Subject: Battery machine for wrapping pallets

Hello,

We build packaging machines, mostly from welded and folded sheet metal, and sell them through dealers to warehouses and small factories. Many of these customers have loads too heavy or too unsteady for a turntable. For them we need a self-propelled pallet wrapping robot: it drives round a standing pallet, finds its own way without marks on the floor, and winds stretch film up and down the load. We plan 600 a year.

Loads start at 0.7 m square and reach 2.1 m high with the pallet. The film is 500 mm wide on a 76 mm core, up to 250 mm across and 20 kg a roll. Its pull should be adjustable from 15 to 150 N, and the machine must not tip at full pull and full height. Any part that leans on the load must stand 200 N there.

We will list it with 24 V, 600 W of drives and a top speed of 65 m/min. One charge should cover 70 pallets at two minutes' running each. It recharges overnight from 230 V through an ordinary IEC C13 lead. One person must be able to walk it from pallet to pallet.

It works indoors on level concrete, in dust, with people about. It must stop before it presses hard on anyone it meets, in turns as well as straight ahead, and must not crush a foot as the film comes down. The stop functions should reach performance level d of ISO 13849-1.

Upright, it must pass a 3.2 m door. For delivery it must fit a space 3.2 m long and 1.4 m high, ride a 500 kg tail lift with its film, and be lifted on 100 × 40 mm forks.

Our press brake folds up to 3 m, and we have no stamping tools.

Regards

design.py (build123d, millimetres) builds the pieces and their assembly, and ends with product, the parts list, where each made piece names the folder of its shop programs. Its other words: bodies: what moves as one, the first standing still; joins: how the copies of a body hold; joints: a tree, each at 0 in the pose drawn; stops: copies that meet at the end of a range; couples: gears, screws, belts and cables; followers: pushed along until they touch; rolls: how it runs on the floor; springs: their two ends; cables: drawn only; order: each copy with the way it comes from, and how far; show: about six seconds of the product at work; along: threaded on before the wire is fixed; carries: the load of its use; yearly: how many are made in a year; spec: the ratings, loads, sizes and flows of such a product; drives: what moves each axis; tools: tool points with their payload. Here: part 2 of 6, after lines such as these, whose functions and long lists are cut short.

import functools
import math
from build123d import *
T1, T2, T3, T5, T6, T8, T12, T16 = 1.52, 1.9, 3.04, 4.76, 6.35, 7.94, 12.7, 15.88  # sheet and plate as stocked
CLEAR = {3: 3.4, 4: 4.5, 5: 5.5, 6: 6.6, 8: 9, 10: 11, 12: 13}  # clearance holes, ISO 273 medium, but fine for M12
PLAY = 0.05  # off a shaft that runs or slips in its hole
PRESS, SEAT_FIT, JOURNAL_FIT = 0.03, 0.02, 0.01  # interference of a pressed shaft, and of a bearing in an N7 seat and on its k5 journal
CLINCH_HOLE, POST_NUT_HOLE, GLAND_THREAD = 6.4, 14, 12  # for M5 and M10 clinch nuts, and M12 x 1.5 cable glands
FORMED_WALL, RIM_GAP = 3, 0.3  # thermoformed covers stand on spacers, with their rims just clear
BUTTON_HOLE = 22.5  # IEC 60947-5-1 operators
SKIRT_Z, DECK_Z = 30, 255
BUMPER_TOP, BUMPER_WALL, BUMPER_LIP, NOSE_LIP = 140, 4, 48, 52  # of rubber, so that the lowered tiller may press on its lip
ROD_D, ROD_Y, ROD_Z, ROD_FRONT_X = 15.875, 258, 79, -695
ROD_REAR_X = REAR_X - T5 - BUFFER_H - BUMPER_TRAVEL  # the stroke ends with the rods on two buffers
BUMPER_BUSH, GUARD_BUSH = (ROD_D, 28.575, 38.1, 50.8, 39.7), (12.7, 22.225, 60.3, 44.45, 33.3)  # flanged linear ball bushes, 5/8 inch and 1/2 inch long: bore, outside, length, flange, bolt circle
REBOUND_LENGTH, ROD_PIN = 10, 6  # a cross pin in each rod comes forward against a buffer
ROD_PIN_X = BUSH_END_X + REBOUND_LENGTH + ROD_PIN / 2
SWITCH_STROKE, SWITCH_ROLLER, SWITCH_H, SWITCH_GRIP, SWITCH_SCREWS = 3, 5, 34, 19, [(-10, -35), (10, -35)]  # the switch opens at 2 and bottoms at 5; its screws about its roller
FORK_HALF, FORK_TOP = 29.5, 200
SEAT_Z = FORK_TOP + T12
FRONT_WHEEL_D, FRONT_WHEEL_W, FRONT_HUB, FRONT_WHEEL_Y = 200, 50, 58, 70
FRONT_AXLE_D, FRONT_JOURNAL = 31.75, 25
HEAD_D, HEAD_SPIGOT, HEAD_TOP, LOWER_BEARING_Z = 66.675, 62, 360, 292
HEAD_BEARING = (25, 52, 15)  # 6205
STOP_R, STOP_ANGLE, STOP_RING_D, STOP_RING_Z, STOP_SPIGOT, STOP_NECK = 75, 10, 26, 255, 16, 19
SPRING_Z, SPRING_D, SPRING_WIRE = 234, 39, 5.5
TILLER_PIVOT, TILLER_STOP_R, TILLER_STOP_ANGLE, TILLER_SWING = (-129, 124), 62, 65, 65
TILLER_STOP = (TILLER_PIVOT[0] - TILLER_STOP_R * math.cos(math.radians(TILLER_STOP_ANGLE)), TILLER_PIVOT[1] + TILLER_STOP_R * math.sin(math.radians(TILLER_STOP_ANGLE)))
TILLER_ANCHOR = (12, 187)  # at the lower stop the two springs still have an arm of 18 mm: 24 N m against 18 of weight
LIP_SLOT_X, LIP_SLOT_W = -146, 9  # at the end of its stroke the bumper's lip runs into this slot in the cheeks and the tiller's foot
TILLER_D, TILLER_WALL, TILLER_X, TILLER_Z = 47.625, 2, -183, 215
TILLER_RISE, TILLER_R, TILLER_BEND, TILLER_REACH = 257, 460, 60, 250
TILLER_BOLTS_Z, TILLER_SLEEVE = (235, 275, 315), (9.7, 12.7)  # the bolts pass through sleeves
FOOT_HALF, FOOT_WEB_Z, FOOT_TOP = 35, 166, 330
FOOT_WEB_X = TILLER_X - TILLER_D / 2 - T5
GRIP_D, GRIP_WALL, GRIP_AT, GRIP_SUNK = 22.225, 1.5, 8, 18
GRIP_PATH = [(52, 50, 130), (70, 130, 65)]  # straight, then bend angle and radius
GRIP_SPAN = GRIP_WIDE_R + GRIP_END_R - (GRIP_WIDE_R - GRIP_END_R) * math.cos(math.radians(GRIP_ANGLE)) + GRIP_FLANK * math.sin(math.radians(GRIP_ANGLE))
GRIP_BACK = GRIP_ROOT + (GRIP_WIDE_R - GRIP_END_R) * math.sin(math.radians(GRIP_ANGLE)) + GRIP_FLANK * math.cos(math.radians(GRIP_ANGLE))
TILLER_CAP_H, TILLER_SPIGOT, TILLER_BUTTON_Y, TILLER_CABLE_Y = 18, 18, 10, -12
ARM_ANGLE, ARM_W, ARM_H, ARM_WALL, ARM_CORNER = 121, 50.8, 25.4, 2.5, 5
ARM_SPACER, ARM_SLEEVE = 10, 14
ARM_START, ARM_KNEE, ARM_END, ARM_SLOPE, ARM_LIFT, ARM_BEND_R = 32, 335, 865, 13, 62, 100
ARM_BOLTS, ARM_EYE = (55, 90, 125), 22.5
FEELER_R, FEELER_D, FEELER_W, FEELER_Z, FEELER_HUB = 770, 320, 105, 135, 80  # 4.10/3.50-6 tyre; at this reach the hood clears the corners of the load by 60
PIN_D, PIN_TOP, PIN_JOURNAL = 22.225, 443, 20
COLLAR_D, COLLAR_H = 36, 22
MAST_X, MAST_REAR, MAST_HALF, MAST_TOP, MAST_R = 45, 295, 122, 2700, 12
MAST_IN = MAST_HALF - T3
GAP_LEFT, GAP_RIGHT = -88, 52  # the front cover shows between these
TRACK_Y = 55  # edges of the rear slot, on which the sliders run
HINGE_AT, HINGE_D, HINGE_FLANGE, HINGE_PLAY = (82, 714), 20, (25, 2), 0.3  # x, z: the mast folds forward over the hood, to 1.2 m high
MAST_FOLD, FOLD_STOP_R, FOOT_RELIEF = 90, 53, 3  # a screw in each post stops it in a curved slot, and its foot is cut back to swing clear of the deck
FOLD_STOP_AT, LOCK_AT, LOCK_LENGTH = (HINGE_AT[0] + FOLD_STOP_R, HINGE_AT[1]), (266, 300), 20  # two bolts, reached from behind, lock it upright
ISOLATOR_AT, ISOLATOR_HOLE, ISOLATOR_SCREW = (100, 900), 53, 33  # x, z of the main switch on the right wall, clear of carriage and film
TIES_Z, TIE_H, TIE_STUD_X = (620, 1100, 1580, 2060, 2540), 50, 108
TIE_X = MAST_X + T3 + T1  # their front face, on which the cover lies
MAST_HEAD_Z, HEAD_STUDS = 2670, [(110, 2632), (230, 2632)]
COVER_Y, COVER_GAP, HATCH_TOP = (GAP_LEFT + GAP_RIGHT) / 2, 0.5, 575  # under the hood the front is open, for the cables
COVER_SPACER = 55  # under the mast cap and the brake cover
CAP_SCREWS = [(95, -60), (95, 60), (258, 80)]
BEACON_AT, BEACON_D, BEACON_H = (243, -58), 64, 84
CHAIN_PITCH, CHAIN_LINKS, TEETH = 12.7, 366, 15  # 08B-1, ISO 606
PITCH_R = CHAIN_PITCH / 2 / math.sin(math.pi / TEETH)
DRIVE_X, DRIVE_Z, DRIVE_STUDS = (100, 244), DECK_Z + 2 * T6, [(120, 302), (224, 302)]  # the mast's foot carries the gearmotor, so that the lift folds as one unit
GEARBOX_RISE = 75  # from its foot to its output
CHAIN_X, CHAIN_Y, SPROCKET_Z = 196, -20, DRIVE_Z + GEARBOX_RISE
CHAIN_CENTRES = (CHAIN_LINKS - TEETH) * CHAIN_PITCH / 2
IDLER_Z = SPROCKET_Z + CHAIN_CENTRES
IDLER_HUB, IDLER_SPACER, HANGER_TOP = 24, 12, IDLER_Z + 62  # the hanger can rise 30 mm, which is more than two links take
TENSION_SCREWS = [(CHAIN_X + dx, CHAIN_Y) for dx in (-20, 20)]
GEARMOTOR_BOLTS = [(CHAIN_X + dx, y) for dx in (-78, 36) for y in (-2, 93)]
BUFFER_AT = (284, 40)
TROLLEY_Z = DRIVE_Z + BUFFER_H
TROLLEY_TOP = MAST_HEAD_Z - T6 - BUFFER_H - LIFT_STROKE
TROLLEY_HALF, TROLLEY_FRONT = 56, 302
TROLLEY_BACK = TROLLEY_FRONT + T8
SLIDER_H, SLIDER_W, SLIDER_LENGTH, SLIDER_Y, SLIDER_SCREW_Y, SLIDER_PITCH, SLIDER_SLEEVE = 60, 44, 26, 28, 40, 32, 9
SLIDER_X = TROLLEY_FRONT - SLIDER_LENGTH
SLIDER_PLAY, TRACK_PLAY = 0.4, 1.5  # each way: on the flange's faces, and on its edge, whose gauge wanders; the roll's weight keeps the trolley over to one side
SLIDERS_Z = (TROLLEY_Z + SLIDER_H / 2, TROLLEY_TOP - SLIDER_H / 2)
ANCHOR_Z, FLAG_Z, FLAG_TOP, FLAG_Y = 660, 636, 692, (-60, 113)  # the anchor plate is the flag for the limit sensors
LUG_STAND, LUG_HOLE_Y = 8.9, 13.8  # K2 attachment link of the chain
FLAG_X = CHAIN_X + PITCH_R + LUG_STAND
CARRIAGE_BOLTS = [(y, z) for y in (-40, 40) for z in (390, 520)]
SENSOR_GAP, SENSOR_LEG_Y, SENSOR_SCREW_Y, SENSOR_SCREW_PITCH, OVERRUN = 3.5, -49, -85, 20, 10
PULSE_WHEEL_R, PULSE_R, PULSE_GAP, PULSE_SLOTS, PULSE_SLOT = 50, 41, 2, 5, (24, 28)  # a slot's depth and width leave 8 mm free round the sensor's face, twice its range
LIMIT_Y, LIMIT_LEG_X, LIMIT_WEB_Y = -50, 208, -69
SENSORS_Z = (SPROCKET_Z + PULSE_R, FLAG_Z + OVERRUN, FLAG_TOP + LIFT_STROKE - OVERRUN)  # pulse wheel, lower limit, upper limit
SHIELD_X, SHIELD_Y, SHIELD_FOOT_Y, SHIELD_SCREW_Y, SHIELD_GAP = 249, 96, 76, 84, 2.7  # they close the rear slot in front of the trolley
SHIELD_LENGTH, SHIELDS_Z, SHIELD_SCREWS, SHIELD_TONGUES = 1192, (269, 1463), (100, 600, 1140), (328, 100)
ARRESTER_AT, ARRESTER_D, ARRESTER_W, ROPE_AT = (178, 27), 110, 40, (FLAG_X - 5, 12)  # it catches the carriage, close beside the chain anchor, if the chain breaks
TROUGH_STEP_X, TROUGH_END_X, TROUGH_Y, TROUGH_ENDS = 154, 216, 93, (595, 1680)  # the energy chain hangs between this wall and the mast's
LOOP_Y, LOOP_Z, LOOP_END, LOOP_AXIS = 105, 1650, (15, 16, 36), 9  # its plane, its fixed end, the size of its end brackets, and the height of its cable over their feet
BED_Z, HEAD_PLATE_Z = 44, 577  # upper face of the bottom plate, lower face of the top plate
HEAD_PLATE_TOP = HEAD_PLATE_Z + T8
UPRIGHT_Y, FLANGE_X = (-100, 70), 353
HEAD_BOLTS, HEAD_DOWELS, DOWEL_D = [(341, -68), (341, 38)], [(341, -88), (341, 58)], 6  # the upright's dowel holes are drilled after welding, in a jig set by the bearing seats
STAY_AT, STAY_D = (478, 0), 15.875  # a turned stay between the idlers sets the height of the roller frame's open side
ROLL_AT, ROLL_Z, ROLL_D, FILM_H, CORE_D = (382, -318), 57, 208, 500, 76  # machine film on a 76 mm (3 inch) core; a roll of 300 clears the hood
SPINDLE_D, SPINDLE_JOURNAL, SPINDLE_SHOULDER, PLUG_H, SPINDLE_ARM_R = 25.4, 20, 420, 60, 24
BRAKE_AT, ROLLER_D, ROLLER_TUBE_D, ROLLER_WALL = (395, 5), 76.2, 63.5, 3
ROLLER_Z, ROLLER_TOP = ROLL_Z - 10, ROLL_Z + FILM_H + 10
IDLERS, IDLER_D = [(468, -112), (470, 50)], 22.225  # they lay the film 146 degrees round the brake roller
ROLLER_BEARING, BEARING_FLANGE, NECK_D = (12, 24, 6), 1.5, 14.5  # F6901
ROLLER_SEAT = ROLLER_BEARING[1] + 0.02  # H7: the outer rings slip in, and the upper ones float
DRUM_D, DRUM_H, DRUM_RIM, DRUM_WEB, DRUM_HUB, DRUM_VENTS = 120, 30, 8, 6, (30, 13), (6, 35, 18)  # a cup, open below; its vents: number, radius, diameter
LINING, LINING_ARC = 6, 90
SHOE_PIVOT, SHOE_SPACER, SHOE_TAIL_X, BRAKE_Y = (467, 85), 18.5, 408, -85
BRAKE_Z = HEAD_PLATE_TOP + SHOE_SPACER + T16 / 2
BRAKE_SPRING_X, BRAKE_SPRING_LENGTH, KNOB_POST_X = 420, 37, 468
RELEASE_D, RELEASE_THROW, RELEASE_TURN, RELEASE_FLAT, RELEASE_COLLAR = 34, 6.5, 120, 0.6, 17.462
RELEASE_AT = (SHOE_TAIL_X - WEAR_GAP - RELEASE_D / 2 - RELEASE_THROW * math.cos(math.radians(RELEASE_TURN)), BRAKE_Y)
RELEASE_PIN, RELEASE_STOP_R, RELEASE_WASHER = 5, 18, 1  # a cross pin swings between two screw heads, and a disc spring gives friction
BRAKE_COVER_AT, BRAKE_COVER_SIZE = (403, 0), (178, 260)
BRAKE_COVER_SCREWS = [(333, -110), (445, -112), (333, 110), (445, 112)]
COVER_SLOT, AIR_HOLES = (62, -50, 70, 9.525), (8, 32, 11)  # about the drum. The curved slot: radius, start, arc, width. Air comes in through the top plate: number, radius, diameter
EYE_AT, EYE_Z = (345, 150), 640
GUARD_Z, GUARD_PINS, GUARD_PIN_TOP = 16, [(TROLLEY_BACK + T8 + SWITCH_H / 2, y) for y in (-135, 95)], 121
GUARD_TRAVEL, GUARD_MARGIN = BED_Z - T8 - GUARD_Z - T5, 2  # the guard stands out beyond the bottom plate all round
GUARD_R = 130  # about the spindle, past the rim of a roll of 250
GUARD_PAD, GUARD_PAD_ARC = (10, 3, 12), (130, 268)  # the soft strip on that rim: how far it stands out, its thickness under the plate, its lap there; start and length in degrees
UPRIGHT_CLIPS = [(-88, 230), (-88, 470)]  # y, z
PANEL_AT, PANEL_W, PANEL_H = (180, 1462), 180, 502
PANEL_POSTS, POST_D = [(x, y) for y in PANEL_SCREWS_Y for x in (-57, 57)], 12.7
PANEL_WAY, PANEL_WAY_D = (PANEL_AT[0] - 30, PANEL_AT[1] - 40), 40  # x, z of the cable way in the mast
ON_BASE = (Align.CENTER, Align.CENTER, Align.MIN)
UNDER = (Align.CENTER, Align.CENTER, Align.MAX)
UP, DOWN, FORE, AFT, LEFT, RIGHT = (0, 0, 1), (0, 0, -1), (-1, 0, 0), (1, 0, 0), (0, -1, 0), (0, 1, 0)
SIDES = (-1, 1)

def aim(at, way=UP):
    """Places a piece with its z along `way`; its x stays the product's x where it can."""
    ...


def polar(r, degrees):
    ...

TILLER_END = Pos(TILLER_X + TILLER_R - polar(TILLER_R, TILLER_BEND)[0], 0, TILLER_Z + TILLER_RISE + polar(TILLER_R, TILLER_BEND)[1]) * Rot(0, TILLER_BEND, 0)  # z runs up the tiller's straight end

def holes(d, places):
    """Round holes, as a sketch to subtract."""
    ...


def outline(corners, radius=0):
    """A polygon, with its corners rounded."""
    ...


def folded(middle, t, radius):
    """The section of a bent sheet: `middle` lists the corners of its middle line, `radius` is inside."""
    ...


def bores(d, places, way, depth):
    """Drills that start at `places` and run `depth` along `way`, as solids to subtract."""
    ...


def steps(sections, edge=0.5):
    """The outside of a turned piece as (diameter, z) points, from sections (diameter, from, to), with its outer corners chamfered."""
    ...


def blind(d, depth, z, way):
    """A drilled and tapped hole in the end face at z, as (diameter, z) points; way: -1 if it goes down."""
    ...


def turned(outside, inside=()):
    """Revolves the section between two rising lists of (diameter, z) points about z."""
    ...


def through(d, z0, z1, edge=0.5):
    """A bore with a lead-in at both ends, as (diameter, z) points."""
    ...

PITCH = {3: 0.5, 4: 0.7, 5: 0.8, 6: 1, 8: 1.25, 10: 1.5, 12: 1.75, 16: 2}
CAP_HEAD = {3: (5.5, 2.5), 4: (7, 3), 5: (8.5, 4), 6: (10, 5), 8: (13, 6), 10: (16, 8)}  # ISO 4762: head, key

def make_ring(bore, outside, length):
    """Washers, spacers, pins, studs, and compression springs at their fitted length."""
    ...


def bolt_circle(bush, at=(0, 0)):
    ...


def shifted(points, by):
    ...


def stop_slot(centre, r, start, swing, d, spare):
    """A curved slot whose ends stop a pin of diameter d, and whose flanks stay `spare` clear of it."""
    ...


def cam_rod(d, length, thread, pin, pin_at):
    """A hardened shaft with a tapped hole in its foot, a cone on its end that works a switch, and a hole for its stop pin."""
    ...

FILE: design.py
def make_bumper_rod():
    return cam_rod(ROD_D, ROD_REAR_X - ROD_FRONT_X, 8, ROD_PIN, ROD_PIN_X - ROD_FRONT_X)


def make_limit_switch():  # about its roller, which points to +y
    with BuildPart() as switch:
        with Locations((0, -50, 0)):
            Box(31, 56, SWITCH_H)
        add(bores(16, [(0, -22, 0)], RIGHT, 9))
        add(bores(8.1, [(0, -26, 0)], RIGHT, 14), mode=Mode.SUBTRACT)
        with Locations(*[(x, y, SWITCH_H / 2) for x, y in SWITCH_SCREWS]):
            CounterBoreHole(CLEAR[4] / 2, 4, SWITCH_H - SWITCH_GRIP)
    return switch.part


def make_limit_switch_plunger():
    with BuildPart() as plunger:
        Cylinder(SWITCH_ROLLER, 4)
        add(bores(8, [(0, -20, 0)], RIGHT, 17))
    return plunger.part


# ---------------------------------------------------------------- steering
def lip_slot():
    with BuildSketch(mode=Mode.PRIVATE) as slot:
        with Locations((0, BUMPER_TOP - BUMPER_WALL / 2)):
            SlotCenterPoint((FOOT_WEB_X, 0), (LIP_SLOT_X, 0), LIP_SLOT_W)
    return slot.sketch


def make_steering_cheek():
    with BuildPart() as cheek:
        with BuildSketch():
            lip = [(-176, 165), (-194, 128), (-192, 108), (-150, 90)]  # the tiller's stop pin comes down on it
            add(outline([(45, 80), (45, FORK_TOP), (-135, FORK_TOP), (-150, 178), *lip, (-150, 70), (-110, 26), (-60, 26)]))
            add(stop_slot(TILLER_PIVOT, TILLER_STOP_R, 180 - TILLER_STOP_ANGLE, TILLER_SWING, 12, 0.6), mode=Mode.SUBTRACT)
            add(lip_slot(), mode=Mode.SUBTRACT)
            for d, at in ((FRONT_AXLE_D + 0.35, (0, FRONT_WHEEL_D / 2)), (12, TILLER_PIVOT), (12, TILLER_ANCHOR)):
                add(holes(d, [at]), mode=Mode.SUBTRACT)
        extrude(amount=T6)
    return cheek.part


def make_steering_seat():
    with BuildPart() as seat:
        with BuildSketch():
            add(outline([(-100, -38), (60, -38), (98, -2), (98, 32), (-5, 44), (-58, 131), (-100, 106)], 8))
            add(holes(HEAD_BEARING[0] + 0.3, [(0, 0)]), mode=Mode.SUBTRACT)
            add(holes(8, [polar(r, ARM_ANGLE) for r in ARM_BOLTS]), mode=Mode.SUBTRACT)
            add(holes(STOP_SPIGOT + 0.3, [polar(STOP_R, STOP_ANGLE)]), mode=Mode.SUBTRACT)
        extrude(amount=T12)
    return seat.part


def make_stop_post():  # the spring's hook lies on its first step, the stop ring on the second
    hook, ring = SPRING_Z - SPRING_WIRE / 2 - SEAT_Z, STOP_RING_Z - SEAT_Z
    return turned(steps([(STOP_SPIGOT, -T12, 0), (22.225, 0, hook), (STOP_NECK, hook, ring), (STOP_SPIGOT, ring, ring + 12)]))


POST_STUD = 26


def make_steering_post():
    d, top = HEAD_BEARING[0], HEAD_TOP - SEAT_Z
    shoulder = LOWER_BEARING_Z - SEAT_Z
    return turned(steps([(d, -T12, 0), (33, 0, shoulder), (d + JOURNAL_FIT, shoulder, top), (16, top, top + POST_STUD)], 1))


FRONT_AXLE_END = FRONT_WHEEL_Y + FRONT_HUB + 0.5


def make_front_axle():
    end = FRONT_AXLE_END
    return turned(steps([(FRONT_JOURNAL - PLAY, -end, -FRONT_WHEEL_Y), (FRONT_AXLE_D, -FRONT_WHEEL_Y, FRONT_WHEEL_Y), (FRONT_JOURNAL - PLAY, FRONT_WHEEL_Y, end)]), [*blind(10, 20, -end, 1), *blind(10, 20, end, -1)])


def make_front_wheel_centre():  # its ball bearings are drawn as a plain bore
    side = (FRONT_HUB - FRONT_WHEEL_W) / 2
    half = [(56, 0), (62, 12), (84, 12), (92, 22), (138, 22), (148, side), (160, side)]
    return turned([*half, *[(d, FRONT_HUB - z) for d, z in half[::-1]]], through(FRONT_JOURNAL, 0, FRONT_HUB))


# ---------------------------------------------------------------- tiller
def make_tiller_side_plate():
    with BuildPart() as plate:
        with BuildSketch():
            add(outline([(FOOT_WEB_X, FOOT_TOP), (FOOT_WEB_X, FOOT_WEB_Z), (-156, 94), (-105, 94), (-105, 200), (-143, 250), (-143, FOOT_TOP)]))
            fillet([v for v in vertices() if v.X > FOOT_WEB_X + 1], 8)
            add(holes(12, [TILLER_PIVOT, TILLER_STOP]), mode=Mode.SUBTRACT)
            add(lip_slot(), mode=Mode.SUBTRACT)
        extrude(amount=T5)
    return plate.part


def make_tiller_front_plate():
    with BuildPart() as plate:
        with BuildSketch():
            add(outline([(T5 - FOOT_HALF, FOOT_WEB_Z), (FOOT_HALF - T5, FOOT_WEB_Z), (FOOT_HALF - T5, FOOT_TOP), (T5 - FOOT_HALF, FOOT_TOP)]))
            add(holes(CLEAR[8], [(0, z) for z in TILLER_BOLTS_Z]), mode=Mode.SUBTRACT)
        extrude(amount=T5)
    return plate.part


GRIP_HOLE, GRIP_HOLES = 22.5, [(TILLER_END * Pos(0, 0, z)).position for z in (GRIP_AT, GRIP_AT + GRIP_SPAN)]
SLEEVE_HOLE, CAP_SCREW = 13, Plane(TILLER_END * aim((TILLER_D / 2, 0, TILLER_REACH - TILLER_SPIGOT / 2), AFT))  # on the underside


def make_tiller_tube():
    with BuildPart() as tube:
        with BuildLine(Plane.XZ) as path:
            rise = Line((TILLER_X, TILLER_Z), (TILLER_X, TILLER_Z + TILLER_RISE))
            bend = JernArc(rise @ 1, (0, 1), TILLER_R, -TILLER_BEND)
            PolarLine(bend @ 1, TILLER_REACH, 90 - TILLER_BEND)
        with BuildSketch(Plane.XY.offset(TILLER_Z)):
            with Locations((TILLER_X, 0)):
                Circle(TILLER_D / 2)
                Circle(TILLER_D / 2 - TILLER_WALL, mode=Mode.SUBTRACT)
        sweep(path=path.line)
        add(bores(SLEEVE_HOLE, [(TILLER_X - TILLER_D, 0, z) for z in TILLER_BOLTS_Z], AFT, 2 * TILLER_D), mode=Mode.SUBTRACT)
        add(bores(CLEAR[5], [CAP_SCREW.origin], -CAP_SCREW.z_dir, 3 * TILLER_WALL), mode=Mode.SUBTRACT)
        add(bores(GRIP_HOLE, [p - Vector(0, TILLER_D, 0) for p in GRIP_HOLES], RIGHT, 2 * TILLER_D), mode=Mode.SUBTRACT)
    return tube.part


def make_tiller_sleeve():  # so that the bolt can't crush the tube
    return make_ring(*TILLER_SLEEVE, TILLER_D)


def make_tiller_grip():
    """One half of the loop, in the plane z = 0: it leaves along +x and comes back at y = GRIP_SPAN."""
    with BuildPart() as grip:
        with BuildLine() as path:
            at, heading = Vector(0, 0), Vector(1, 0)
            for straight, angle, radius in GRIP_PATH:
                bend = JernArc(Line(at, at + heading * straight) @ 1, heading, radius, angle)
                at, heading = bend @ 1, bend % 1
            Line(at, at + heading * GRIP_BACK)
        with BuildSketch(Plane.YZ):
            Circle(GRIP_D / 2)
            Circle(GRIP_D / 2 - GRIP_WALL, mode=Mode.SUBTRACT)
        sweep(path=path.line)
    return grip.part


CAP_SPIGOT_D, CAP_TAPPED, CAP_DRILLED = TILLER_D - 2 * TILLER_WALL - 0.3, 10, 12


def make_tiller_cap():
    with BuildPart() as cap:
        add(turned([(CAP_SPIGOT_D - 2, -TILLER_SPIGOT), (CAP_SPIGOT_D, 1 - TILLER_SPIGOT), (CAP_SPIGOT_D, 0), (50, 0), (50, TILLER_CAP_H - 4), (42, TILLER_CAP_H)]))
        add(bores(12, [(0, s * TILLER_BUTTON_Y, -TILLER_SPIGOT) for s in SIDES], UP, TILLER_SPIGOT + TILLER_CAP_H), mode=Mode.SUBTRACT)  # M12 x 0.75 for the travel buttons
        for d, depth in ((5, CAP_TAPPED), (5 - PITCH[5], CAP_DRILLED)):
            add(bores(d, [(CAP_SPIGOT_D / 2, 0, -TILLER_SPIGOT / 2)], FORE, depth), mode=Mode.SUBTRACT)
    return cap.part


def make_travel_button():
    return turned([(9, -22), (9, -14), (12, -14), (12, 0), (17, 0), (17, 2), (13, 3), (10, 3), (10, 5)])


# ---------------------------------------------------------------- feeler: x runs out along the arm
def make_feeler_arm():
    crest = ARM_KNEE + ARM_LIFT / math.tan(math.radians(ARM_SLOPE))
    with BuildPart() as arm:
        with BuildLine(Plane.XZ) as path:
            FilletPolyline((ARM_START, 0), (ARM_KNEE, 0), (crest, ARM_LIFT), (ARM_END, ARM_LIFT), radius=ARM_BEND_R)
        with BuildSketch(Plane.YZ.offset(ARM_START)):
            RectangleRounded(ARM_W, ARM_H, ARM_CORNER)
            RectangleRounded(ARM_W - 2 * ARM_WALL, ARM_H - 2 * ARM_WALL, ARM_CORNER - ARM_WALL, mode=Mode.SUBTRACT)
        sweep(path=path.line)
        add(bores(CLEAR[8], [(r, 0, -ARM_H) for r in ARM_BOLTS], UP, 2 * ARM_H), mode=Mode.SUBTRACT)
        add(bores(ARM_SLEEVE, [(r, 0, -ARM_H) for r in ARM_BOLTS], UP, ARM_H), mode=Mode.SUBTRACT)
        add(bores(ARM_EYE, [(FEELER_R, 0, ARM_LIFT - ARM_H)], UP, 2 * ARM_H), mode=Mode.SUBTRACT)
    return arm.part


def make_arm_spacer():  # its sleeve reaches the tube's upper wall, so that the bolt can't crush the tube
    top = ARM_SPACER + ARM_H - ARM_WALL
    return turned(steps([(22.225, 0, ARM_SPACER), (ARM_SLEEVE - 0.2, ARM_SPACER, top)]), [(CLEAR[8], 0), (CLEAR[8], top)])


def make_tiller_bung():
    with BuildPart() as bung:
        Cylinder(TILLER_D / 2 - TILLER_WALL + 0.6, 10, align=ON_BASE)
        add(bores(5, [(0, TILLER_CABLE_Y, 0)], UP, 10), mode=Mode.SUBTRACT)
    return bung.part


def make_tube_plug():  # its ribs are drawn as one face, as squeezed
    with BuildPart() as plug:
        with BuildSketch():
            RectangleRounded(ARM_W, ARM_H, ARM_CORNER)
        extrude(amount=5)
        fillet(plug.edges().group_by(Axis.Z)[-1], 3)
        with BuildSketch():
            RectangleRounded(ARM_W - 2 * ARM_WALL, ARM_H - 2 * ARM_WALL, ARM_CORNER - ARM_WALL)
            RectangleRounded(ARM_W - 10, ARM_H - 10, 2, mode=Mode.SUBTRACT)
        extrude(amount=-14)
    return plug.part


PIN_FOOT = FEELER_Z - FEELER_HUB / 2 - 0.5


def make_feeler_pin():
    top = PIN_TOP - PIN_FOOT
    return turned(steps([(PIN_JOURNAL - PLAY, 0, FEELER_HUB + 1), (PIN_D, FEELER_HUB + 1, top - 26), (16, top - 26, top)]), blind(8, 16, 0, 1))


def make_collar():
    with BuildPart() as collar:
        add(turned(steps([(COLLAR_D, 0, COLLAR_H)], 1), through(PIN_D + PLAY, 0, COLLAR_H)))
        add(bores(8, [(0, 0, COLLAR_H / 2)], AFT, COLLAR_D), mode=Mode.SUBTRACT)
    return collar.part


RIM_D, RIM_LIP_D, RIM_W = 140, 172, 76


def make_feeler_tyre():
    with BuildPart() as tyre:
        with BuildSketch(Plane.XZ):
            with Locations(((FEELER_D + RIM_LIP_D - 36) / 4, 0)):
                RectangleRounded((FEELER_D - RIM_LIP_D + 36) / 2, FEELER_W, 38)
            Rectangle(RIM_LIP_D, 2 * FEELER_W, mode=Mode.SUBTRACT)
            with Locations(*[(FEELER_D / 2, z) for z in (-20, -7, 7, 20)]):
                Rectangle(6, 2.5, mode=Mode.SUBTRACT)  # ribbed tread
        revolve(axis=Axis.Z)
    return tyre.part


def make_feeler_rim():  # its ball bearings are drawn as a plain bore
    half = [(42, -FEELER_HUB / 2), (42, -4), (RIM_D - 10, -4), (RIM_D + 6, -RIM_W / 2), (RIM_LIP_D - 14, -RIM_W / 2 - 10), (RIM_LIP_D, -RIM_W / 2 - 10)]
    with BuildPart() as rim:
        add(turned([*half, *[(d, -z) for d, z in half[::-1]]], through(PIN_JOURNAL, -FEELER_HUB / 2, FEELER_HUB / 2)))
        with PolarLocations(46, 8):
            Box(56, 4, RIM_W - 10)  # ribs
    return rim.part


# ---------------------------------------------------------------- mast: two cold-folded halves, bolted, without a weld
def mast_half(side, gap):
    """What both halves share. side: -1 left, 1 right; gap: y of the front flange's edge."""
    front, rear, web = MAST_X + T3 / 2, MAST_REAR - T3 / 2, side * (MAST_HALF - T3 / 2)
    with BuildPart() as half:
        with BuildSketch():
            add(folded([(front, gap), (front, web), (rear, web), (rear, side * TRACK_Y)], T3, MAST_R))
        extrude(amount=MAST_TOP - DECK_Z, dir=UP)
        Box(2 * HINGE_AT[0], 2 * MAST_HALF, FOOT_RELIEF, align=ON_BASE, mode=Mode.SUBTRACT)
        with BuildSketch(Plane.XZ):
            add(stop_slot((HINGE_AT[0], HINGE_AT[1] - DECK_Z), FOLD_STOP_R, -MAST_FOLD, MAST_FOLD + 2, 10, 0.75))
        extrude(amount=MAST_HALF, both=True, mode=Mode.SUBTRACT)
        for d, places in ((POST_NUT_HOLE, [HINGE_AT, LOCK_AT]), (6, [*HEAD_STUDS, *DRIVE_STUDS, *[(TIE_STUD_X, z) for z in TIES_Z]])):
            add(bores(d, [(x, 0, z - DECK_Z) for x, z in places], (0, side, 0), MAST_HALF), mode=Mode.SUBTRACT)
        add(bores(CLEAR[5], [(MAST_REAR, side * SHIELD_SCREW_Y, z - DECK_Z) for z in SHIELD_SCREWS_Z], FORE, T3), mode=Mode.SUBTRACT)
    return half.part


SHIELD_SCREWS_Z = [foot + z for foot in SHIELDS_Z for z in SHIELD_SCREWS]
SENSOR_SCREWS_Z = [z + s * SENSOR_SCREW_PITCH / 2 for z in SENSORS_Z for s in SIDES]
PANEL_NUTS = shifted(PANEL_POSTS, PANEL_AT)
ISOLATOR_SCREWS = shifted([(0, s * ISOLATOR_SCREW) for s in SIDES], ISOLATOR_AT)


def make_mast_left():
    with BuildPart() as half:
        add(mast_half(-1, GAP_LEFT))
        for d, places in ((CLINCH_HOLE, PANEL_NUTS), (PANEL_WAY_D, [PANEL_WAY])):
            add(bores(d, [(x, 0, z - DECK_Z) for x, z in places], LEFT, MAST_HALF), mode=Mode.SUBTRACT)
    return half.part


def make_mast_right():
    with BuildPart() as half:
        add(mast_half(1, GAP_RIGHT))
        for d, places in ((CLINCH_HOLE, ISOLATOR_SCREWS), (ISOLATOR_HOLE, [ISOLATOR_AT])):
            add(bores(d, [(x, 0, z - DECK_Z) for x, z in places], RIGHT, MAST_HALF), mode=Mode.SUBTRACT)
    return half.part


def make_mast_cover():
    """It comes off forward, and lays chain, sensors and gearmotor open."""
    left, right = GAP_LEFT + COVER_GAP, GAP_RIGHT - COVER_GAP
    with BuildPart() as cover:
        with BuildSketch():
            add(outline([(left, HATCH_TOP), (right, HATCH_TOP), (right, MAST_TOP), (left, MAST_TOP)], 3))
            add(holes(CLEAR[5], [(COVER_Y, z) for z in TIES_Z]), mode=Mode.SUBTRACT)
        extrude(amount=T1)
    return cover.part


def make_mast_tie():
    x, y = TIE_X + T3 / 2, MAST_IN - T3 / 2
    with BuildPart() as tie:
        with BuildSketch():
            add(folded([(TIE_STUD_X + 14, -y), (x, -y), (x, y), (TIE_STUD_X + 14, y)], T3, MAST_R))
        extrude(amount=TIE_H / 2, both=True)
        add(bores(CLEAR[6], [(TIE_STUD_X, -MAST_HALF, 0)], RIGHT, 2 * MAST_HALF), mode=Mode.SUBTRACT)
        add(bores(CLINCH_HOLE, [(TIE_X, COVER_Y, 0)], AFT, T3), mode=Mode.SUBTRACT)
    return tie.part


BEACON_CABLE_AT, HEAD_HOLE_D = (BEACON_AT[0] - 10, BEACON_AT[1] - 16), 25
ARRESTER_SCREWS = shifted([(s * 35, 0) for s in SIDES], ARRESTER_AT)


def make_mast_head():
    y = MAST_IN - T6 / 2
    with BuildPart() as head:
        with BuildSketch(Plane.YZ.offset(MAST_X + 18)):
            add(folded([(-y, -58), (-y, -T6 / 2), (y, -T6 / 2), (y, -58)], T6, 8))
        extrude(amount=MAST_REAR - MAST_X - 34, dir=AFT)
        with Locations((BUFFER_AT[0], 0, 0)):
            Box(20, 2 * TRACK_Y - 8, T6, align=UNDER)  # a tongue in the rear slot carries the buffer
        with Locations(*[(SHIELD_X - 3, s * MAST_IN, 0) for s in SIDES]):
            Box(40, 36, 60, align=(Align.MIN, Align.CENTER, Align.MAX), mode=Mode.SUBTRACT)  # the shields pass here as the mast is closed
        add(bores(CLEAR[6], [(x, -MAST_HALF, z - MAST_HEAD_Z) for x, z in HEAD_STUDS], RIGHT, 2 * MAST_HALF), mode=Mode.SUBTRACT)
        for d, places in ((CLEAR[10], TENSION_SCREWS), (5, CAP_SCREWS), (6, [BUFFER_AT]), (CLEAR[8], ARRESTER_SCREWS), (HEAD_HOLE_D, [BEACON_CABLE_AT])):
            add(bores(d, places, DOWN, T6), mode=Mode.SUBTRACT)
    return head.part


def make_mast_foot():
    (front, rear), y = DRIVE_X, MAST_IN - T6 / 2
    with BuildPart() as foot:
        with BuildSketch(Plane.YZ.offset(front)):
            add(folded([(-y, 50), (-y, -T6 / 2), (y, -T6 / 2), (y, 50)], T6, 8))
        extrude(amount=rear - front, dir=AFT)
        with Locations((rear, 0, 0)):
            Box(BUFFER_AT[0] + 10 - rear, 2 * TRACK_Y - 8, T6, align=(Align.MIN, Align.CENTER, Align.MAX))  # a tongue in the rear slot carries the buffer
        add(bores(CLEAR[6], [(x, -MAST_HALF, z - DRIVE_Z) for x, z in DRIVE_STUDS], RIGHT, 2 * MAST_HALF), mode=Mode.SUBTRACT)
        add(bores(6, [*GEARMOTOR_BOLTS, (BUFFER_AT[0], -BUFFER_AT[1])], DOWN, T6), mode=Mode.SUBTRACT)
    return foot.part


def lid_body(length, width, height, corner, edge, inset=0, foot=0, draft=3):
    """A formed lid as a solid, `inset` inside its skin, from `foot` below its rim."""
    grown = foot * math.tan(math.radians(draft)) - inset
    with BuildPart() as body:
        with BuildSketch(Plane.XY.offset(-foot)):
            RectangleRounded(length + 2 * grown, width + 2 * grown, corner + grown)
        extrude(amount=height + foot - inset, taper=draft)
        fillet(body.edges().group_by(Axis.Z)[-1], edge - inset)
    return body.part


CAP_AT = ((MAST_X + MAST_REAR) / 2, 0)
CAP_H = MAST_HEAD_Z + COVER_SPACER + FORMED_WALL - MAST_TOP
CAP = (MAST_REAR - MAST_X, 2 * MAST_HALF, CAP_H, MAST_R + T3, 12)


def make_mast_cap():
    with BuildPart() as cap:
        add(lid_body(*CAP))
        add(lid_body(*CAP, FORMED_WALL, 5), mode=Mode.SUBTRACT)
        split(bisect_by=Plane.XY.offset(RIM_GAP))
        for d, places in ((CLEAR[5], CAP_SCREWS), (BUTTON_HOLE, [BEACON_AT])):
            add(bores(d, [(x - CAP_AT[0], y, 0) for x, y in places], UP, CAP_H), mode=Mode.SUBTRACT)
    return cap.part


def make_beacon_base():
    return turned([(22, -16), (22, 0), (BEACON_D, 0), (BEACON_D, 22)])


def make_beacon_lens():
    with BuildPart() as lens:
        Cylinder(BEACON_D / 2 - 1, BEACON_H - 22, align=ON_BASE)
        fillet(lens.edges().group_by(Axis.Z)[-1], BEACON_D / 2 - 5)
    return lens.part


# ---------------------------------------------------------------- lift, all
GEARBOX_Y, GEARBOX_W, LIFT_SHAFT_D, LIFT_SHAFT_END = 10, 78, 20, -33
SPROCKET_T, SPROCKET_HUB, SPROCKET_LENGTH, LIFT_KEY = 7.2, 45, 28, 22


def make_lift_gearmotor():
    """Size 40 worm gearbox on its foot, with the motor upright; the origin lies on the output's axis at y = 0."""
    y, foot = GEARBOX_Y + GEARBOX_W / 2, -GEARBOX_RISE
    with BuildPart() as unit:
        with BuildSketch(Plane.XY.offset(foot)):
            add(outline([(-88, -11), (46, -11), (46, 102), (-88, 102)], 6))
            add(holes(CLEAR[6], shifted(GEARMOTOR_BOLTS, (-CHAIN_X, 0))), mode=Mode.SUBTRACT)
        extrude(amount=12)
        with BuildSketch(Plane.XZ.offset(-GEARBOX_Y)):
            add(outline([(-68, foot + 12), (46, foot + 12), (46, 50), (-68, 50)], 10))
        extrude(amount=-GEARBOX_W)
        with Locations((-40, y, 50)):
            add(turned(steps([(56, 0, 20), (84, 20, 32), (80, 32, 210), (84, 210, 232)], 1.5)))
        add(bores(LIFT_SHAFT_D + 0.1, [(0, GEARBOX_Y, 0)], RIGHT, 70), mode=Mode.SUBTRACT)
    return unit.part


def make_lift_shaft():
    """The gearmotor's output shaft; z is the product's y."""
    with BuildPart() as shaft:
        add(turned(steps([(LIFT_SHAFT_D - 0.02, LIFT_SHAFT_END, GEARBOX_Y + 68)]), blind(6, 14, LIFT_SHAFT_END, 1)))
        with Locations((LIFT_SHAFT_D / 2, 0, CHAIN_Y + LIFT_KEY / 2)):
            Box(7, 6, LIFT_KEY, mode=Mode.SUBTRACT)  # DIN 6885 keyway
    return shaft.part


def sprocket_rim():
    """08B-1 teeth about z, with a gap toward +x."""
    with BuildPart() as rim:
        with BuildSketch():
            Circle(33.1)
            with PolarLocations(PITCH_R, TEETH):
                Circle(4.3, mode=Mode.SUBTRACT)
                Polygon((-2, -3.8), (4, -6.9), (4, 6.9), (-2, 3.8), align=None, mode=Mode.SUBTRACT)
        extrude(amount=SPROCKET_T / 2, both=True)
    return rim.part


SPROCKET_SCREW_Z = SPROCKET_LENGTH / 2


def make_lift_sprocket():
    with BuildPart() as sprocket:
        add(sprocket_rim())
        with Locations((0, 0, -SPROCKET_T / 2)):
            Cylinder(SPROCKET_HUB / 2, SPROCKET_LENGTH, align=ON_BASE)
        Cylinder(LIFT_SHAFT_D / 2, 3 * SPROCKET_LENGTH, mode=Mode.SUBTRACT)
        with Locations((LIFT_SHAFT_D / 2, 0, 0)):
            Box(5.6, 6, 3 * SPROCKET_LENGTH, mode=Mode.SUBTRACT)
        add(bores(6, [(0, 0, SPROCKET_SCREW_Z)], AFT, SPROCKET_HUB), mode=Mode.SUBTRACT)
    return sprocket.part


def make_idler_sprocket():
    with BuildPart() as sprocket:
        add(sprocket_rim())
        Cylinder(22, 12)
        Hole(11.1)
    return sprocket.part


def chain_pins():
    """Where the chain's pins lie; the lower sprocket turns about z, the upper lies at +y."""
    run, pins = CHAIN_CENTRES / CHAIN_PITCH, []
    for k in range(CHAIN_LINKS):
        back, s = divmod(k, CHAIN_LINKS / 2)
        pin = Vector(PITCH_R, s * CHAIN_PITCH) if s < run else Vector(0, CHAIN_CENTRES) + Vector(*polar(PITCH_R, (s - run) * 360 / TEETH))
        pins.append(Vector(0, CHAIN_CENTRES) - pin if back else pin)
    return pins


CHAIN_W, CHAIN_H = 17, 11.8


def make_lift_chain():
    """Drawn as its two rows of side plates and its rollers."""
    with BuildPart() as chain:
        with BuildSketch(Plane.XY.offset(7.75 / 2), Plane.XY.offset(-CHAIN_W / 2)):
            with Locations((0, CHAIN_CENTRES / 2)):
                SlotCenterToCenter(CHAIN_CENTRES, 2 * PITCH_R + CHAIN_H, rotation=90)
                SlotCenterToCenter(CHAIN_CENTRES, 2 * PITCH_R - CHAIN_H, rotation=90, mode=Mode.SUBTRACT)
        extrude(amount=(CHAIN_W - 7.75) / 2)
    roller = make_ring(0, 8.5, 7.75)
    return Part(Compound([*chain.part.solids(), *[roller.solid().moved(Pos(pin.X, pin.Y, -7.75 / 2)) for pin in chain_pins()]]).wrapped)


HANGER_Y = CHAIN_Y - IDLER_HUB / 2 - IDLER_SPACER  # left of the chain, as the arrester hangs on its right


def make_idler_hanger():
    """Its two bolts stand over the chain and rise through the mast head, where nuts draw them up; origin on the idler's axis."""
    y, top = HANGER_Y - T8 / 2, HANGER_TOP - IDLER_Z
    with BuildPart() as hanger:
        with BuildSketch(Plane.YZ):
            add(folded([(y, -22), (y, top - T8 / 2), (CHAIN_Y + 18, top - T8 / 2)], T8, 10))
        extrude(amount=36, both=True)
        add(bores(12.2, [(0, HANGER_Y, 0)], LEFT, T8), mode=Mode.SUBTRACT)
        add(bores(10, [(x - CHAIN_X, y, top) for x, y in TENSION_SCREWS], DOWN, T8), mode=Mode.SUBTRACT)
    return hanger.part

def make_pulse_wheel():
    with BuildPart() as wheel:
        with BuildSketch():
            Circle(PULSE_WHEEL_R)
            with PolarLocations(PULSE_WHEEL_R, PULSE_SLOTS):
                RectangleRounded(2 * PULSE_SLOT[0], PULSE_SLOT[1], 3, mode=Mode.SUBTRACT)
            Circle(CLEAR[6] / 2, mode=Mode.SUBTRACT)
        extrude(amount=T3)
    return wheel.part


def shield_bracket(leg, sensor, toward):
    """A foot on the left shield, and a leg along the corners `leg` that holds a sensor."""
    x = SHIELD_X - T5 / 2
    with BuildPart() as bracket:
        with BuildSketch():
            add(folded([*leg, (x, leg[-1][1]), (x, SENSOR_SCREW_Y - 9)], T5, 5))
        extrude(amount=18, both=True)
        add(bores(12.5, [sensor], toward, T5), mode=Mode.SUBTRACT)
        add(bores(4, [(SHIELD_X, SENSOR_SCREW_Y, s * SENSOR_SCREW_PITCH / 2) for s in SIDES], FORE, T5), mode=Mode.SUBTRACT)
    return bracket.part


def make_sensor_bracket():
    return shield_bracket([(CHAIN_X - 15, SENSOR_LEG_Y - T5 / 2)], (CHAIN_X, SENSOR_LEG_Y), LEFT)


def make_limit_bracket():
    """Its sensor looks aft, the way in which the sliders have little play, and is set from the open front."""
    x = LIMIT_LEG_X - T5 / 2
    return shield_bracket([(x, LIMIT_Y + 14), (x, LIMIT_WEB_Y)], (LIMIT_LEG_X, LIMIT_Y), FORE)


SLIDER_SCREWS = [(s * SLIDER_SCREW_Y, z + k * SLIDER_PITCH / 2) for s in SIDES for z in SLIDERS_Z for k in SIDES]
LUG_SCREWS = [(CHAIN_Y + s * LUG_HOLE_Y, ANCHOR_Z + k * CHAIN_PITCH / 2) for s in SIDES for k in SIDES]
LUG_T, EYE_T, ROPE_Z = 1.6, 4, ANCHOR_Z + 12
LOOP_SCREWS, LOOP_FLOOR = (-8, 8), 3  # up and down from the middle of an end bracket
TROLLEY_HOLE, CABLE_TIE_AT = (0, FLAG_TOP + 2.7), (SHIELD_X + 11, FLAG_TOP - 9)  # the carriage's cable lies on the anchor's edge
PULSE_TIP_Y, LIMIT_TIP_X = LIFT_SHAFT_END - T3 - PULSE_GAP, FLAG_X - SENSOR_GAP


def chain_shield(side):
    """Only the chain anchor passes between the left and the right ones."""
    x, y, back = SHIELD_X + T2 / 2, side * (SHIELD_Y - T2 / 2), MAST_REAR - T3 - T2 / 2
    with BuildPart() as shield:
        with BuildSketch():
            add(folded([(x, side * (T6 / 2 + SHIELD_GAP)), (x, y), (back, y), (back, side * SHIELD_FOOT_Y)], T2, 2))
        extrude(amount=SHIELD_LENGTH, dir=UP)
        add(bores(CLINCH_HOLE, [(MAST_REAR - T3, side * SHIELD_SCREW_Y, z) for z in SHIELD_SCREWS], FORE, T2), mode=Mode.SUBTRACT)
    return shield.part


def make_right_shield():
    with BuildPart() as shield:
        add(chain_shield(1))
    return shield.part


def make_left_shield(upper):
    """It carries its sensors, and a tongue shuts the slot behind its sprocket."""
    foot, tongue = SHIELDS_Z[upper], SHIELD_TONGUES[upper]
    with BuildPart() as shield:
        add(chain_shield(-1))
        with Locations((SHIELD_X, -T6 / 2 - SHIELD_GAP, (SHIELD_LENGTH - tongue) * upper)):
            Box(T2, T6 + 2 * SHIELD_GAP - 1, tongue, align=Align.MIN)
        add(bores(CLEAR[4], [(SHIELD_X, SENSOR_SCREW_Y, z - foot) for z in SENSOR_SCREWS_Z if 0 < z - foot < SHIELD_LENGTH], AFT, T2), mode=Mode.SUBTRACT)
    return shield.part


def make_trolley():
    with BuildPart() as trolley:
        with BuildSketch():
            add(outline([(-TROLLEY_HALF, TROLLEY_Z), (TROLLEY_HALF, TROLLEY_Z), (TROLLEY_HALF, TROLLEY_TOP), (-TROLLEY_HALF, TROLLEY_TOP)], 6))
            for d, places in ((CLEAR[6], SLIDER_SCREWS), (8, CARRIAGE_BOLTS), (GLAND_THREAD, [TROLLEY_HOLE])):
                add(holes(d, places), mode=Mode.SUBTRACT)
        extrude(amount=T8)
    return trolley.part


def make_chain_lug():
    """The bent plate of a K2 attachment link; only what stands out of the chain is drawn"""
    with BuildPart() as lug:
        with BuildSketch():
            add(outline([(CHAIN_W / 2 - LUG_T, -11.5), (LUG_HOLE_Y + 5, -11.5), (LUG_HOLE_Y + 5, 11.5), (CHAIN_W / 2 - LUG_T, 11.5)]))
            add(holes(CLEAR[4], [(LUG_HOLE_Y, s * CHAIN_PITCH / 2) for s in SIDES]), mode=Mode.SUBTRACT)
        extrude(amount=-LUG_T)
        with Locations((CHAIN_W / 2 - LUG_T / 2, 0, 0)):
            Box(LUG_T, 23, LUG_STAND - CHAIN_H / 2, align=UNDER)
    return lug.part


def make_chain_anchor():
    nose = FLAG_X + T5
    with BuildPart() as anchor:
        with BuildSketch():
            add(outline([(nose, FLAG_Z), (SHIELD_X, FLAG_Z), (TROLLEY_FRONT, FLAG_Z - 30), (TROLLEY_FRONT, FLAG_TOP - 14), (TROLLEY_FRONT - 28, FLAG_TOP - 14), (TROLLEY_FRONT - 35, FLAG_TOP), (nose, FLAG_TOP)]))
            add(holes(5.5, [CABLE_TIE_AT]), mode=Mode.SUBTRACT)
        extrude(amount=T6)
    return anchor.part


def make_anchor_plate():
    """Chain, rope and energy chain are screwed to it from the open front of the mast."""
    left, right = FLAG_Y
    with BuildPart() as plate:
        with BuildSketch():
            add(outline([(left, FLAG_Z), (right, FLAG_Z), (right, FLAG_TOP), (left, FLAG_TOP)], 3))
            for d, places in ((4, [*LUG_SCREWS, *[(LOOP_Y, ANCHOR_Z + z) for z in LOOP_SCREWS]]), (8, [(ROPE_AT[1], ROPE_Z)])):
                add(holes(d, places), mode=Mode.SUBTRACT)
        extrude(amount=T5)
    return plate.part


def make_fall_arrester():
    """Hangs under z = 0; its rope pays out freely, and locks at 0.5 m/s."""
    with BuildPart() as case:
        with BuildSketch(Plane.XZ):
            with Locations((0, -ARRESTER_D / 2 - 2)):
                Circle(ARRESTER_D / 2)
            Rectangle(90, ARRESTER_D / 2, align=(Align.CENTER, Align.MAX))
        extrude(amount=ARRESTER_W / 2, both=True)
        add(bores(8, shifted(ARRESTER_SCREWS, (-ARRESTER_AT[0], -ARRESTER_AT[1])), DOWN, 16), mode=Mode.SUBTRACT)
    return case.part


def make_rope_eye():
    with BuildPart() as eye:
        with BuildSketch():
            Circle(9)
            Rectangle(7, 22, align=(Align.CENTER, Align.MIN))
            Circle(CLEAR[8] / 2 - 0.25, mode=Mode.SUBTRACT)
        extrude(amount=EYE_T)
        add(bores(7, [(0, 14, FLAG_X - ROPE_AT[0])], RIGHT, 26))
    return eye.part


def make_cable_trough():
    foot, step, wall = MAST_IN - T3 - T2 / 2, TROUGH_STEP_X - T2 / 2, TROUGH_Y + T2 / 2
    with BuildPart() as trough:
        with BuildSketch(Plane.XY.offset(TROUGH_ENDS[0])):
            add(folded([(TIE_STUD_X - 12, foot), (step, foot), (step, wall), (TROUGH_END_X, wall)], T2, 2))
        extrude(amount=TROUGH_ENDS[1] - TROUGH_ENDS[0], dir=UP)
        add(bores(CLEAR[6], [(TIE_STUD_X, MAST_IN, z) for z in TIES_Z[:3]], LEFT, 3 * T3), mode=Mode.SUBTRACT)
        with Locations((ISOLATOR_AT[0], MAST_IN, ISOLATOR_AT[1])):
            Box(ISOLATOR_HOLE + 12, 6 * T3, 2 * ISOLATOR_SCREW + 24, mode=Mode.SUBTRACT)  # the main switch passes here
        add(bores(CLEAR[4], [(TROUGH_STEP_X, LOOP_Y, LOOP_Z + z) for z in LOOP_SCREWS], FORE, T2), mode=Mode.SUBTRACT)
    return trough.part


def make_loop_end():
    """An end bracket of the energy chain, drawn as a plain channel"""
    height, width, length = LOOP_END
    with BuildPart() as end:
        Box(width, length, height, align=ON_BASE)
        with Locations((0, 0, LOOP_FLOOR)):
            Box(width - 4, length, height, align=ON_BASE, mode=Mode.SUBTRACT)
        add(bores(CLEAR[4], [(0, y) for y in LOOP_SCREWS], UP, LOOP_FLOOR), mode=Mode.SUBTRACT)
    return end.part


def make_cable_tie():  # without its ratchet head
    with BuildPart() as tie:
        with BuildSketch():
            RectangleRounded(9, 16.4, 1.5)
            RectangleRounded(7, 14.4, 0.3, mode=Mode.SUBTRACT)
        extrude(amount=1.8, both=True)
    return tie.part


GROOVE_X, GROOVE_W, GROOVE_FLOOR = MAST_REAR - T3 / 2, T3 + 2 * SLIDER_PLAY, TRACK_Y - TRACK_PLAY - SLIDER_Y


def make_slider():
    """Its groove runs on the mast's rear flange; z points outward. Unscrewed from behind, it comes off the flange and out through the slot."""
    with BuildPart() as slider:
        with Locations((SLIDER_X + SLIDER_LENGTH / 2, 0, 0)):
            Box(SLIDER_LENGTH, SLIDER_H, SLIDER_W, align=ON_BASE)
        with Locations((GROOVE_X, 0, GROOVE_FLOOR)):
            Box(GROOVE_W, SLIDER_H, SLIDER_W, align=ON_BASE, mode=Mode.SUBTRACT)
        add(bores(SLIDER_SLEEVE, [(SLIDER_X, s * SLIDER_PITCH / 2, SLIDER_SCREW_Y - SLIDER_Y) for s in SIDES], AFT, SLIDER_LENGTH), mode=Mode.SUBTRACT)
    return slider.part


def make_slider_sleeve():  # it bears on the trolley, so that the screw can't crush the acetal
    return turned([(15, -1.5), (15, 0), (SLIDER_SLEEVE + PRESS, 0), (SLIDER_SLEEVE + PRESS, SLIDER_LENGTH)], [(6, -1.5), (6, SLIDER_LENGTH)])


# ---------------------------------------------------------------- film carriage
BED_X, BED_Y = (303, 492), (-135, 122)


def bed_plan(margin=0, *reach):
    """The bottom plate's plan, `margin` larger all round; reach: further corners behind the spindle's arm."""
    (x, y), (front, rear), (left, right) = ROLL_AT, BED_X, BED_Y
    with BuildSketch(mode=Mode.PRIVATE) as plan:
        add(outline([(front, right), (front, -185), (x - SPINDLE_ARM_R, y - SPINDLE_ARM_R), (x + SPINDLE_ARM_R, y - SPINDLE_ARM_R), *(reach or [(410, -185)]), (rear, left), (rear, right)], 20))
        if margin:
            offset(amount=margin)
    return plan.sketch


def make_bottom_plate():
    with BuildPart() as plate:
        with BuildSketch():
            add(bed_plan())
            for d, places in ((ROLLER_SEAT, [BRAKE_AT, *IDLERS]), (CLEAR[10], [ROLL_AT]), (CLEAR[8], [STAY_AT]), (14, GUARD_PINS), (4, GUARD_BUSH_SCREWS)):
                add(holes(d, places), mode=Mode.SUBTRACT)
        extrude(amount=T8)
    return plate.part


GUARD_BUSH_SCREWS = [screw for pin in GUARD_PINS for screw in bolt_circle(GUARD_BUSH, pin)]


def make_guard_plate():
    """Anti-crush plate: it hangs by its weight, and rises level wherever it is touched. It covers the whole underside of the roll"""
    with BuildPart() as plate:
        with BuildSketch():
            add(bed_plan(GUARD_MARGIN, (435, -340), (468, -270)))
            with Locations(ROLL_AT):
                Circle(GUARD_R)
            for d, places in ((CLEAR[6], GUARD_PINS), (24, [ROLL_AT]), (17, [STAY_AT])):
                add(holes(d, places), mode=Mode.SUBTRACT)
        extrude(amount=T5)
    return plate.part


def make_guard_pad():
    """Glued under the guard's rim and round its edge; z = 0 is the plate's lower face"""
    out, under, lap = GUARD_PAD
    with BuildPart() as pad:
        with BuildSketch(Plane.XZ):
            add(outline([(GUARD_R - lap, -under), (GUARD_R + out, -under), (GUARD_R + out, T5), (GUARD_R, T5), (GUARD_R, 0), (GUARD_R - lap, 0)]))
        revolve(axis=Axis.Z, revolution_arc=GUARD_PAD_ARC[1])
    return pad.part


def make_frame_stay():
    length = HEAD_PLATE_Z - BED_Z
    return turned(steps([(STAY_D, 0, length)]), [*blind(8, 16, 0, 1), *blind(8, 16, length, -1)])


GUARD_FOOT_Z, GUARD_STOP_PIN = GUARD_Z + T5, 4
GUARD_STOP_Z = BED_Z + GUARD_BUSH[2] + GUARD_STOP_PIN / 2
GUARD_ROLLER = (GUARD_PINS[0][1] + GUARD_BUSH[0] / 2 + SWITCH_ROLLER - SWITCH_STROKE, GUARD_PIN_TOP + 2)  # y, z
GUARD_SWITCH_SCREWS = [(GUARD_ROLLER[0] - y, GUARD_ROLLER[1] + x) for x, y in SWITCH_SCREWS]


def make_guard_pin():
    return cam_rod(GUARD_BUSH[0], GUARD_PIN_TOP - GUARD_FOOT_Z, 6, GUARD_STOP_PIN, GUARD_STOP_Z - GUARD_FOOT_Z)


def make_upright():
    x, z = TROLLEY_BACK + T8 / 2, HEAD_PLATE_Z - T8 / 2
    with BuildPart() as upright:
        with BuildSketch(Plane.XZ.offset(-UPRIGHT_Y[0])):
            add(folded([(x, BED_Z), (x, z), (FLANGE_X, z)], T8, 10))
        extrude(amount=UPRIGHT_Y[1] - UPRIGHT_Y[0], dir=RIGHT)
        for d, places in ((CLEAR[8], CARRIAGE_BOLTS), (5, UPRIGHT_CLIPS), (4, GUARD_SWITCH_SCREWS), (13, [(y, z) for y, z in SLIDER_SCREWS if z < HEAD_PLATE_Z])):
            add(bores(d, [(TROLLEY_BACK, y, z) for y, z in places], AFT, T8), mode=Mode.SUBTRACT)
        for d, places in ((8, HEAD_BOLTS), (DOWEL_D, HEAD_DOWELS)):
            add(bores(d, [(x, y, HEAD_PLATE_Z) for x, y in places], DOWN, T8), mode=Mode.SUBTRACT)
    return upright.part


EYE_SCREWS = shifted([(s * 13, 0) for s in SIDES], EYE_AT)
RELEASE_SPARE = math.degrees(math.asin((RELEASE_PIN + CAP_HEAD[5][0]) / 2 / RELEASE_STOP_R))
RELEASE_STOPS = shifted([polar(RELEASE_STOP_R, angle - 90) for angle in (RELEASE_SPARE, -RELEASE_TURN - RELEASE_SPARE)], RELEASE_AT)


def make_top_plate():
    (x, y), (length, width) = BRAKE_COVER_AT, BRAKE_COVER_SIZE
    with BuildPart() as plate:
        with BuildSketch():
            with Locations((x, y)):
                RectangleRounded(length + 2, width + 2, 16)
            with Locations((EYE_AT[0], EYE_AT[1] - 15)):
                RectangleRounded(44, 54, 5)
            for d, places in ((ROLLER_SEAT, [BRAKE_AT, *IDLERS]), (CLEAR[8], [*HEAD_BOLTS, STAY_AT]), (DOWEL_D, HEAD_DOWELS), (12, [RELEASE_AT]), (10, [SHOE_PIVOT]), (5, [*BRAKE_COVER_SCREWS, *EYE_SCREWS, *RELEASE_STOPS])):
                add(holes(d, places), mode=Mode.SUBTRACT)
            with Locations(BRAKE_AT):
                with PolarLocations(AIR_HOLES[1], AIR_HOLES[0]):
                    Circle(AIR_HOLES[2] / 2, mode=Mode.SUBTRACT)
        extrude(amount=T8)
    return plate.part


def make_eye_bracket():
    with BuildPart() as bracket:
        with BuildSketch(Plane.YZ):
            add(folded([(-9, T2 / 2), (16, T2 / 2), (16, EYE_Z - HEAD_PLATE_TOP + 20)], T2, 2))
        extrude(amount=20, both=True)
        add(bores(CLEAR[5], shifted(EYE_SCREWS, (-EYE_AT[0], -EYE_AT[1])), UP, T2), mode=Mode.SUBTRACT)
        add(bores(18.5, [(0, 10, EYE_Z - HEAD_PLATE_TOP)], RIGHT, 10), mode=Mode.SUBTRACT)
    return bracket.part


END_PLAY = 1.5  # over the flanges of the upper bearings, so that the frame cannot pinch the rollers
JOURNAL_Z, JOURNAL_TOP = BED_Z + BEARING_FLANGE, HEAD_PLATE_Z - BEARING_FLANGE - END_PLAY  # the rollers' shoulders
JOURNAL_D, JOURNAL_LENGTH = ROLLER_BEARING[0] + JOURNAL_FIT, ROLLER_BEARING[2]
END_SEAT, END_SEAT_D, END_FIT = 16, 59.5, 0.05  # the roller's ends are pressed into bored seats, against a shoulder


def make_idler_roller():
    return turned(steps([(JOURNAL_D, JOURNAL_Z - JOURNAL_LENGTH, JOURNAL_Z), (NECK_D, JOURNAL_Z, ROLLER_Z), (IDLER_D, ROLLER_Z, ROLLER_TOP), (NECK_D, ROLLER_TOP, JOURNAL_TOP), (JOURNAL_D, JOURNAL_TOP, JOURNAL_TOP + JOURNAL_LENGTH)]))


ROLLER_TUBE_LENGTH = ROLLER_TOP - ROLLER_Z
ROLLER_BORE = ROLLER_TUBE_D - 2 * ROLLER_WALL


def make_roller_tube():
    seat = [(END_SEAT_D + 1, 0), (END_SEAT_D, 0.5), (END_SEAT_D, END_SEAT), (ROLLER_BORE, END_SEAT)]
    return turned(steps([(ROLLER_TUBE_D, 0, ROLLER_TUBE_LENGTH)]), [*seat, *[(d, ROLLER_TUBE_LENGTH - z) for d, z in seat[::-1]]])


def make_roller_sleeve():
    return make_ring(ROLLER_TUBE_D, ROLLER_D, ROLLER_TUBE_LENGTH)


def roller_end(neck, *beyond):
    """z = 0 is the end of the tube; the journal points to +z."""
    seat = steps([(END_SEAT_D + END_FIT, -END_SEAT, 0)])
    _, _, *journal = steps([(NECK_D, 0, neck), (JOURNAL_D, neck, neck + JOURNAL_LENGTH), *beyond], 0.2)
    return turned([*seat, (NECK_D, 0), *journal])


def make_roller_foot():
    return roller_end(ROLLER_Z - JOURNAL_Z)


DRUM_Z = BRAKE_Z - DRUM_H / 2
DRUM_TOP = DRUM_Z + DRUM_H + DRUM_HUB[1]
CROSS_PIN, DRUM_PIN_Z = 4, DRUM_TOP - 7  # ISO 8752 spring pins; the drum's lies beyond the load, where the journal hardly bends


def make_roller_head():
    neck = JOURNAL_TOP - ROLLER_TOP
    with BuildPart() as end:
        add(roller_end(neck, (ROLLER_BEARING[0] - PLAY, neck + JOURNAL_LENGTH + 1, DRUM_TOP - ROLLER_TOP)))
        add(bores(CROSS_PIN, [(-JOURNAL_D, 0, DRUM_PIN_Z - ROLLER_TOP)], AFT, 2 * JOURNAL_D), mode=Mode.SUBTRACT)
    return end.part


DRUM_HOLES = [polar(DRUM_VENTS[1], 360 * (k + 0.5) / DRUM_VENTS[0]) for k in range(DRUM_VENTS[0])]


def make_brake_drum():
    top, cup = DRUM_TOP - DRUM_Z, DRUM_D - 2 * DRUM_RIM
    with BuildPart() as drum:
        add(turned(steps([(DRUM_D, 0, DRUM_H), (DRUM_HUB[0], DRUM_H, top)]), [(cup + 1, 0), (cup, 0.5), (cup, DRUM_H - DRUM_WEB), *through(ROLLER_BEARING[0], DRUM_H - DRUM_WEB, top)]))
        add(bores(DRUM_VENTS[2], DRUM_HOLES, UP, DRUM_H), mode=Mode.SUBTRACT)
        add(bores(CROSS_PIN, [(-20, 0, DRUM_PIN_Z - DRUM_Z)], AFT, 40), mode=Mode.SUBTRACT)
    return drum.part


def make_brake_shoe():
    with BuildPart() as shoe:
        with BuildSketch():
            add(outline([(452, 85), (436, 54), (420, 5), (SHOE_TAIL_X, -50), (SHOE_TAIL_X, BRAKE_Y - 15), (BRAKE_SPRING_X, BRAKE_Y - 15), (BRAKE_SPRING_X, BRAKE_Y + 15), (434, BRAKE_Y + 16), (460, -46), (478, -8), (481, 85)]))
            with Locations(SHOE_PIVOT):
                Circle(16)
            add(holes(DRUM_D + 2 * LINING, [BRAKE_AT]), mode=Mode.SUBTRACT)
            add(holes(12, [SHOE_PIVOT]), mode=Mode.SUBTRACT)
        extrude(amount=T16)
        add(bores(10, [(SHOE_TAIL_X, BRAKE_Y, T16 / 2)], AFT, BRAKE_SPRING_X - SHOE_TAIL_X), mode=Mode.SUBTRACT)  # a screw's head guides the spring
    return shoe.part


def make_brake_lining():
    with BuildPart() as lining:
        with BuildSketch(Plane.XZ):
            with Locations((DRUM_D / 2, 0)):
                Rectangle(LINING, T16, align=(Align.MIN, Align.CENTER))
        revolve(axis=Axis.Z, revolution_arc=LINING_ARC)
    return lining.part


def make_knob_post():
    with BuildPart() as post:
        with BuildSketch():
            add(outline([(-13, 0), (32, 0), (13, BRAKE_Z - HEAD_PLATE_TOP + 14), (-13, BRAKE_Z - HEAD_PLATE_TOP + 14)]))
            add(holes(10, [(0, BRAKE_Z - HEAD_PLATE_TOP)]), mode=Mode.SUBTRACT)
        extrude(amount=T12)
    return post.part


CUP_FLANGE, KNOB_HUB, KNOB_STUD = 5, 29, 35


def make_spring_cup():
    return turned(steps([(17, -16, 0), (25, 0, CUP_FLANGE)]), blind(10, 12, CUP_FLANGE, -1))
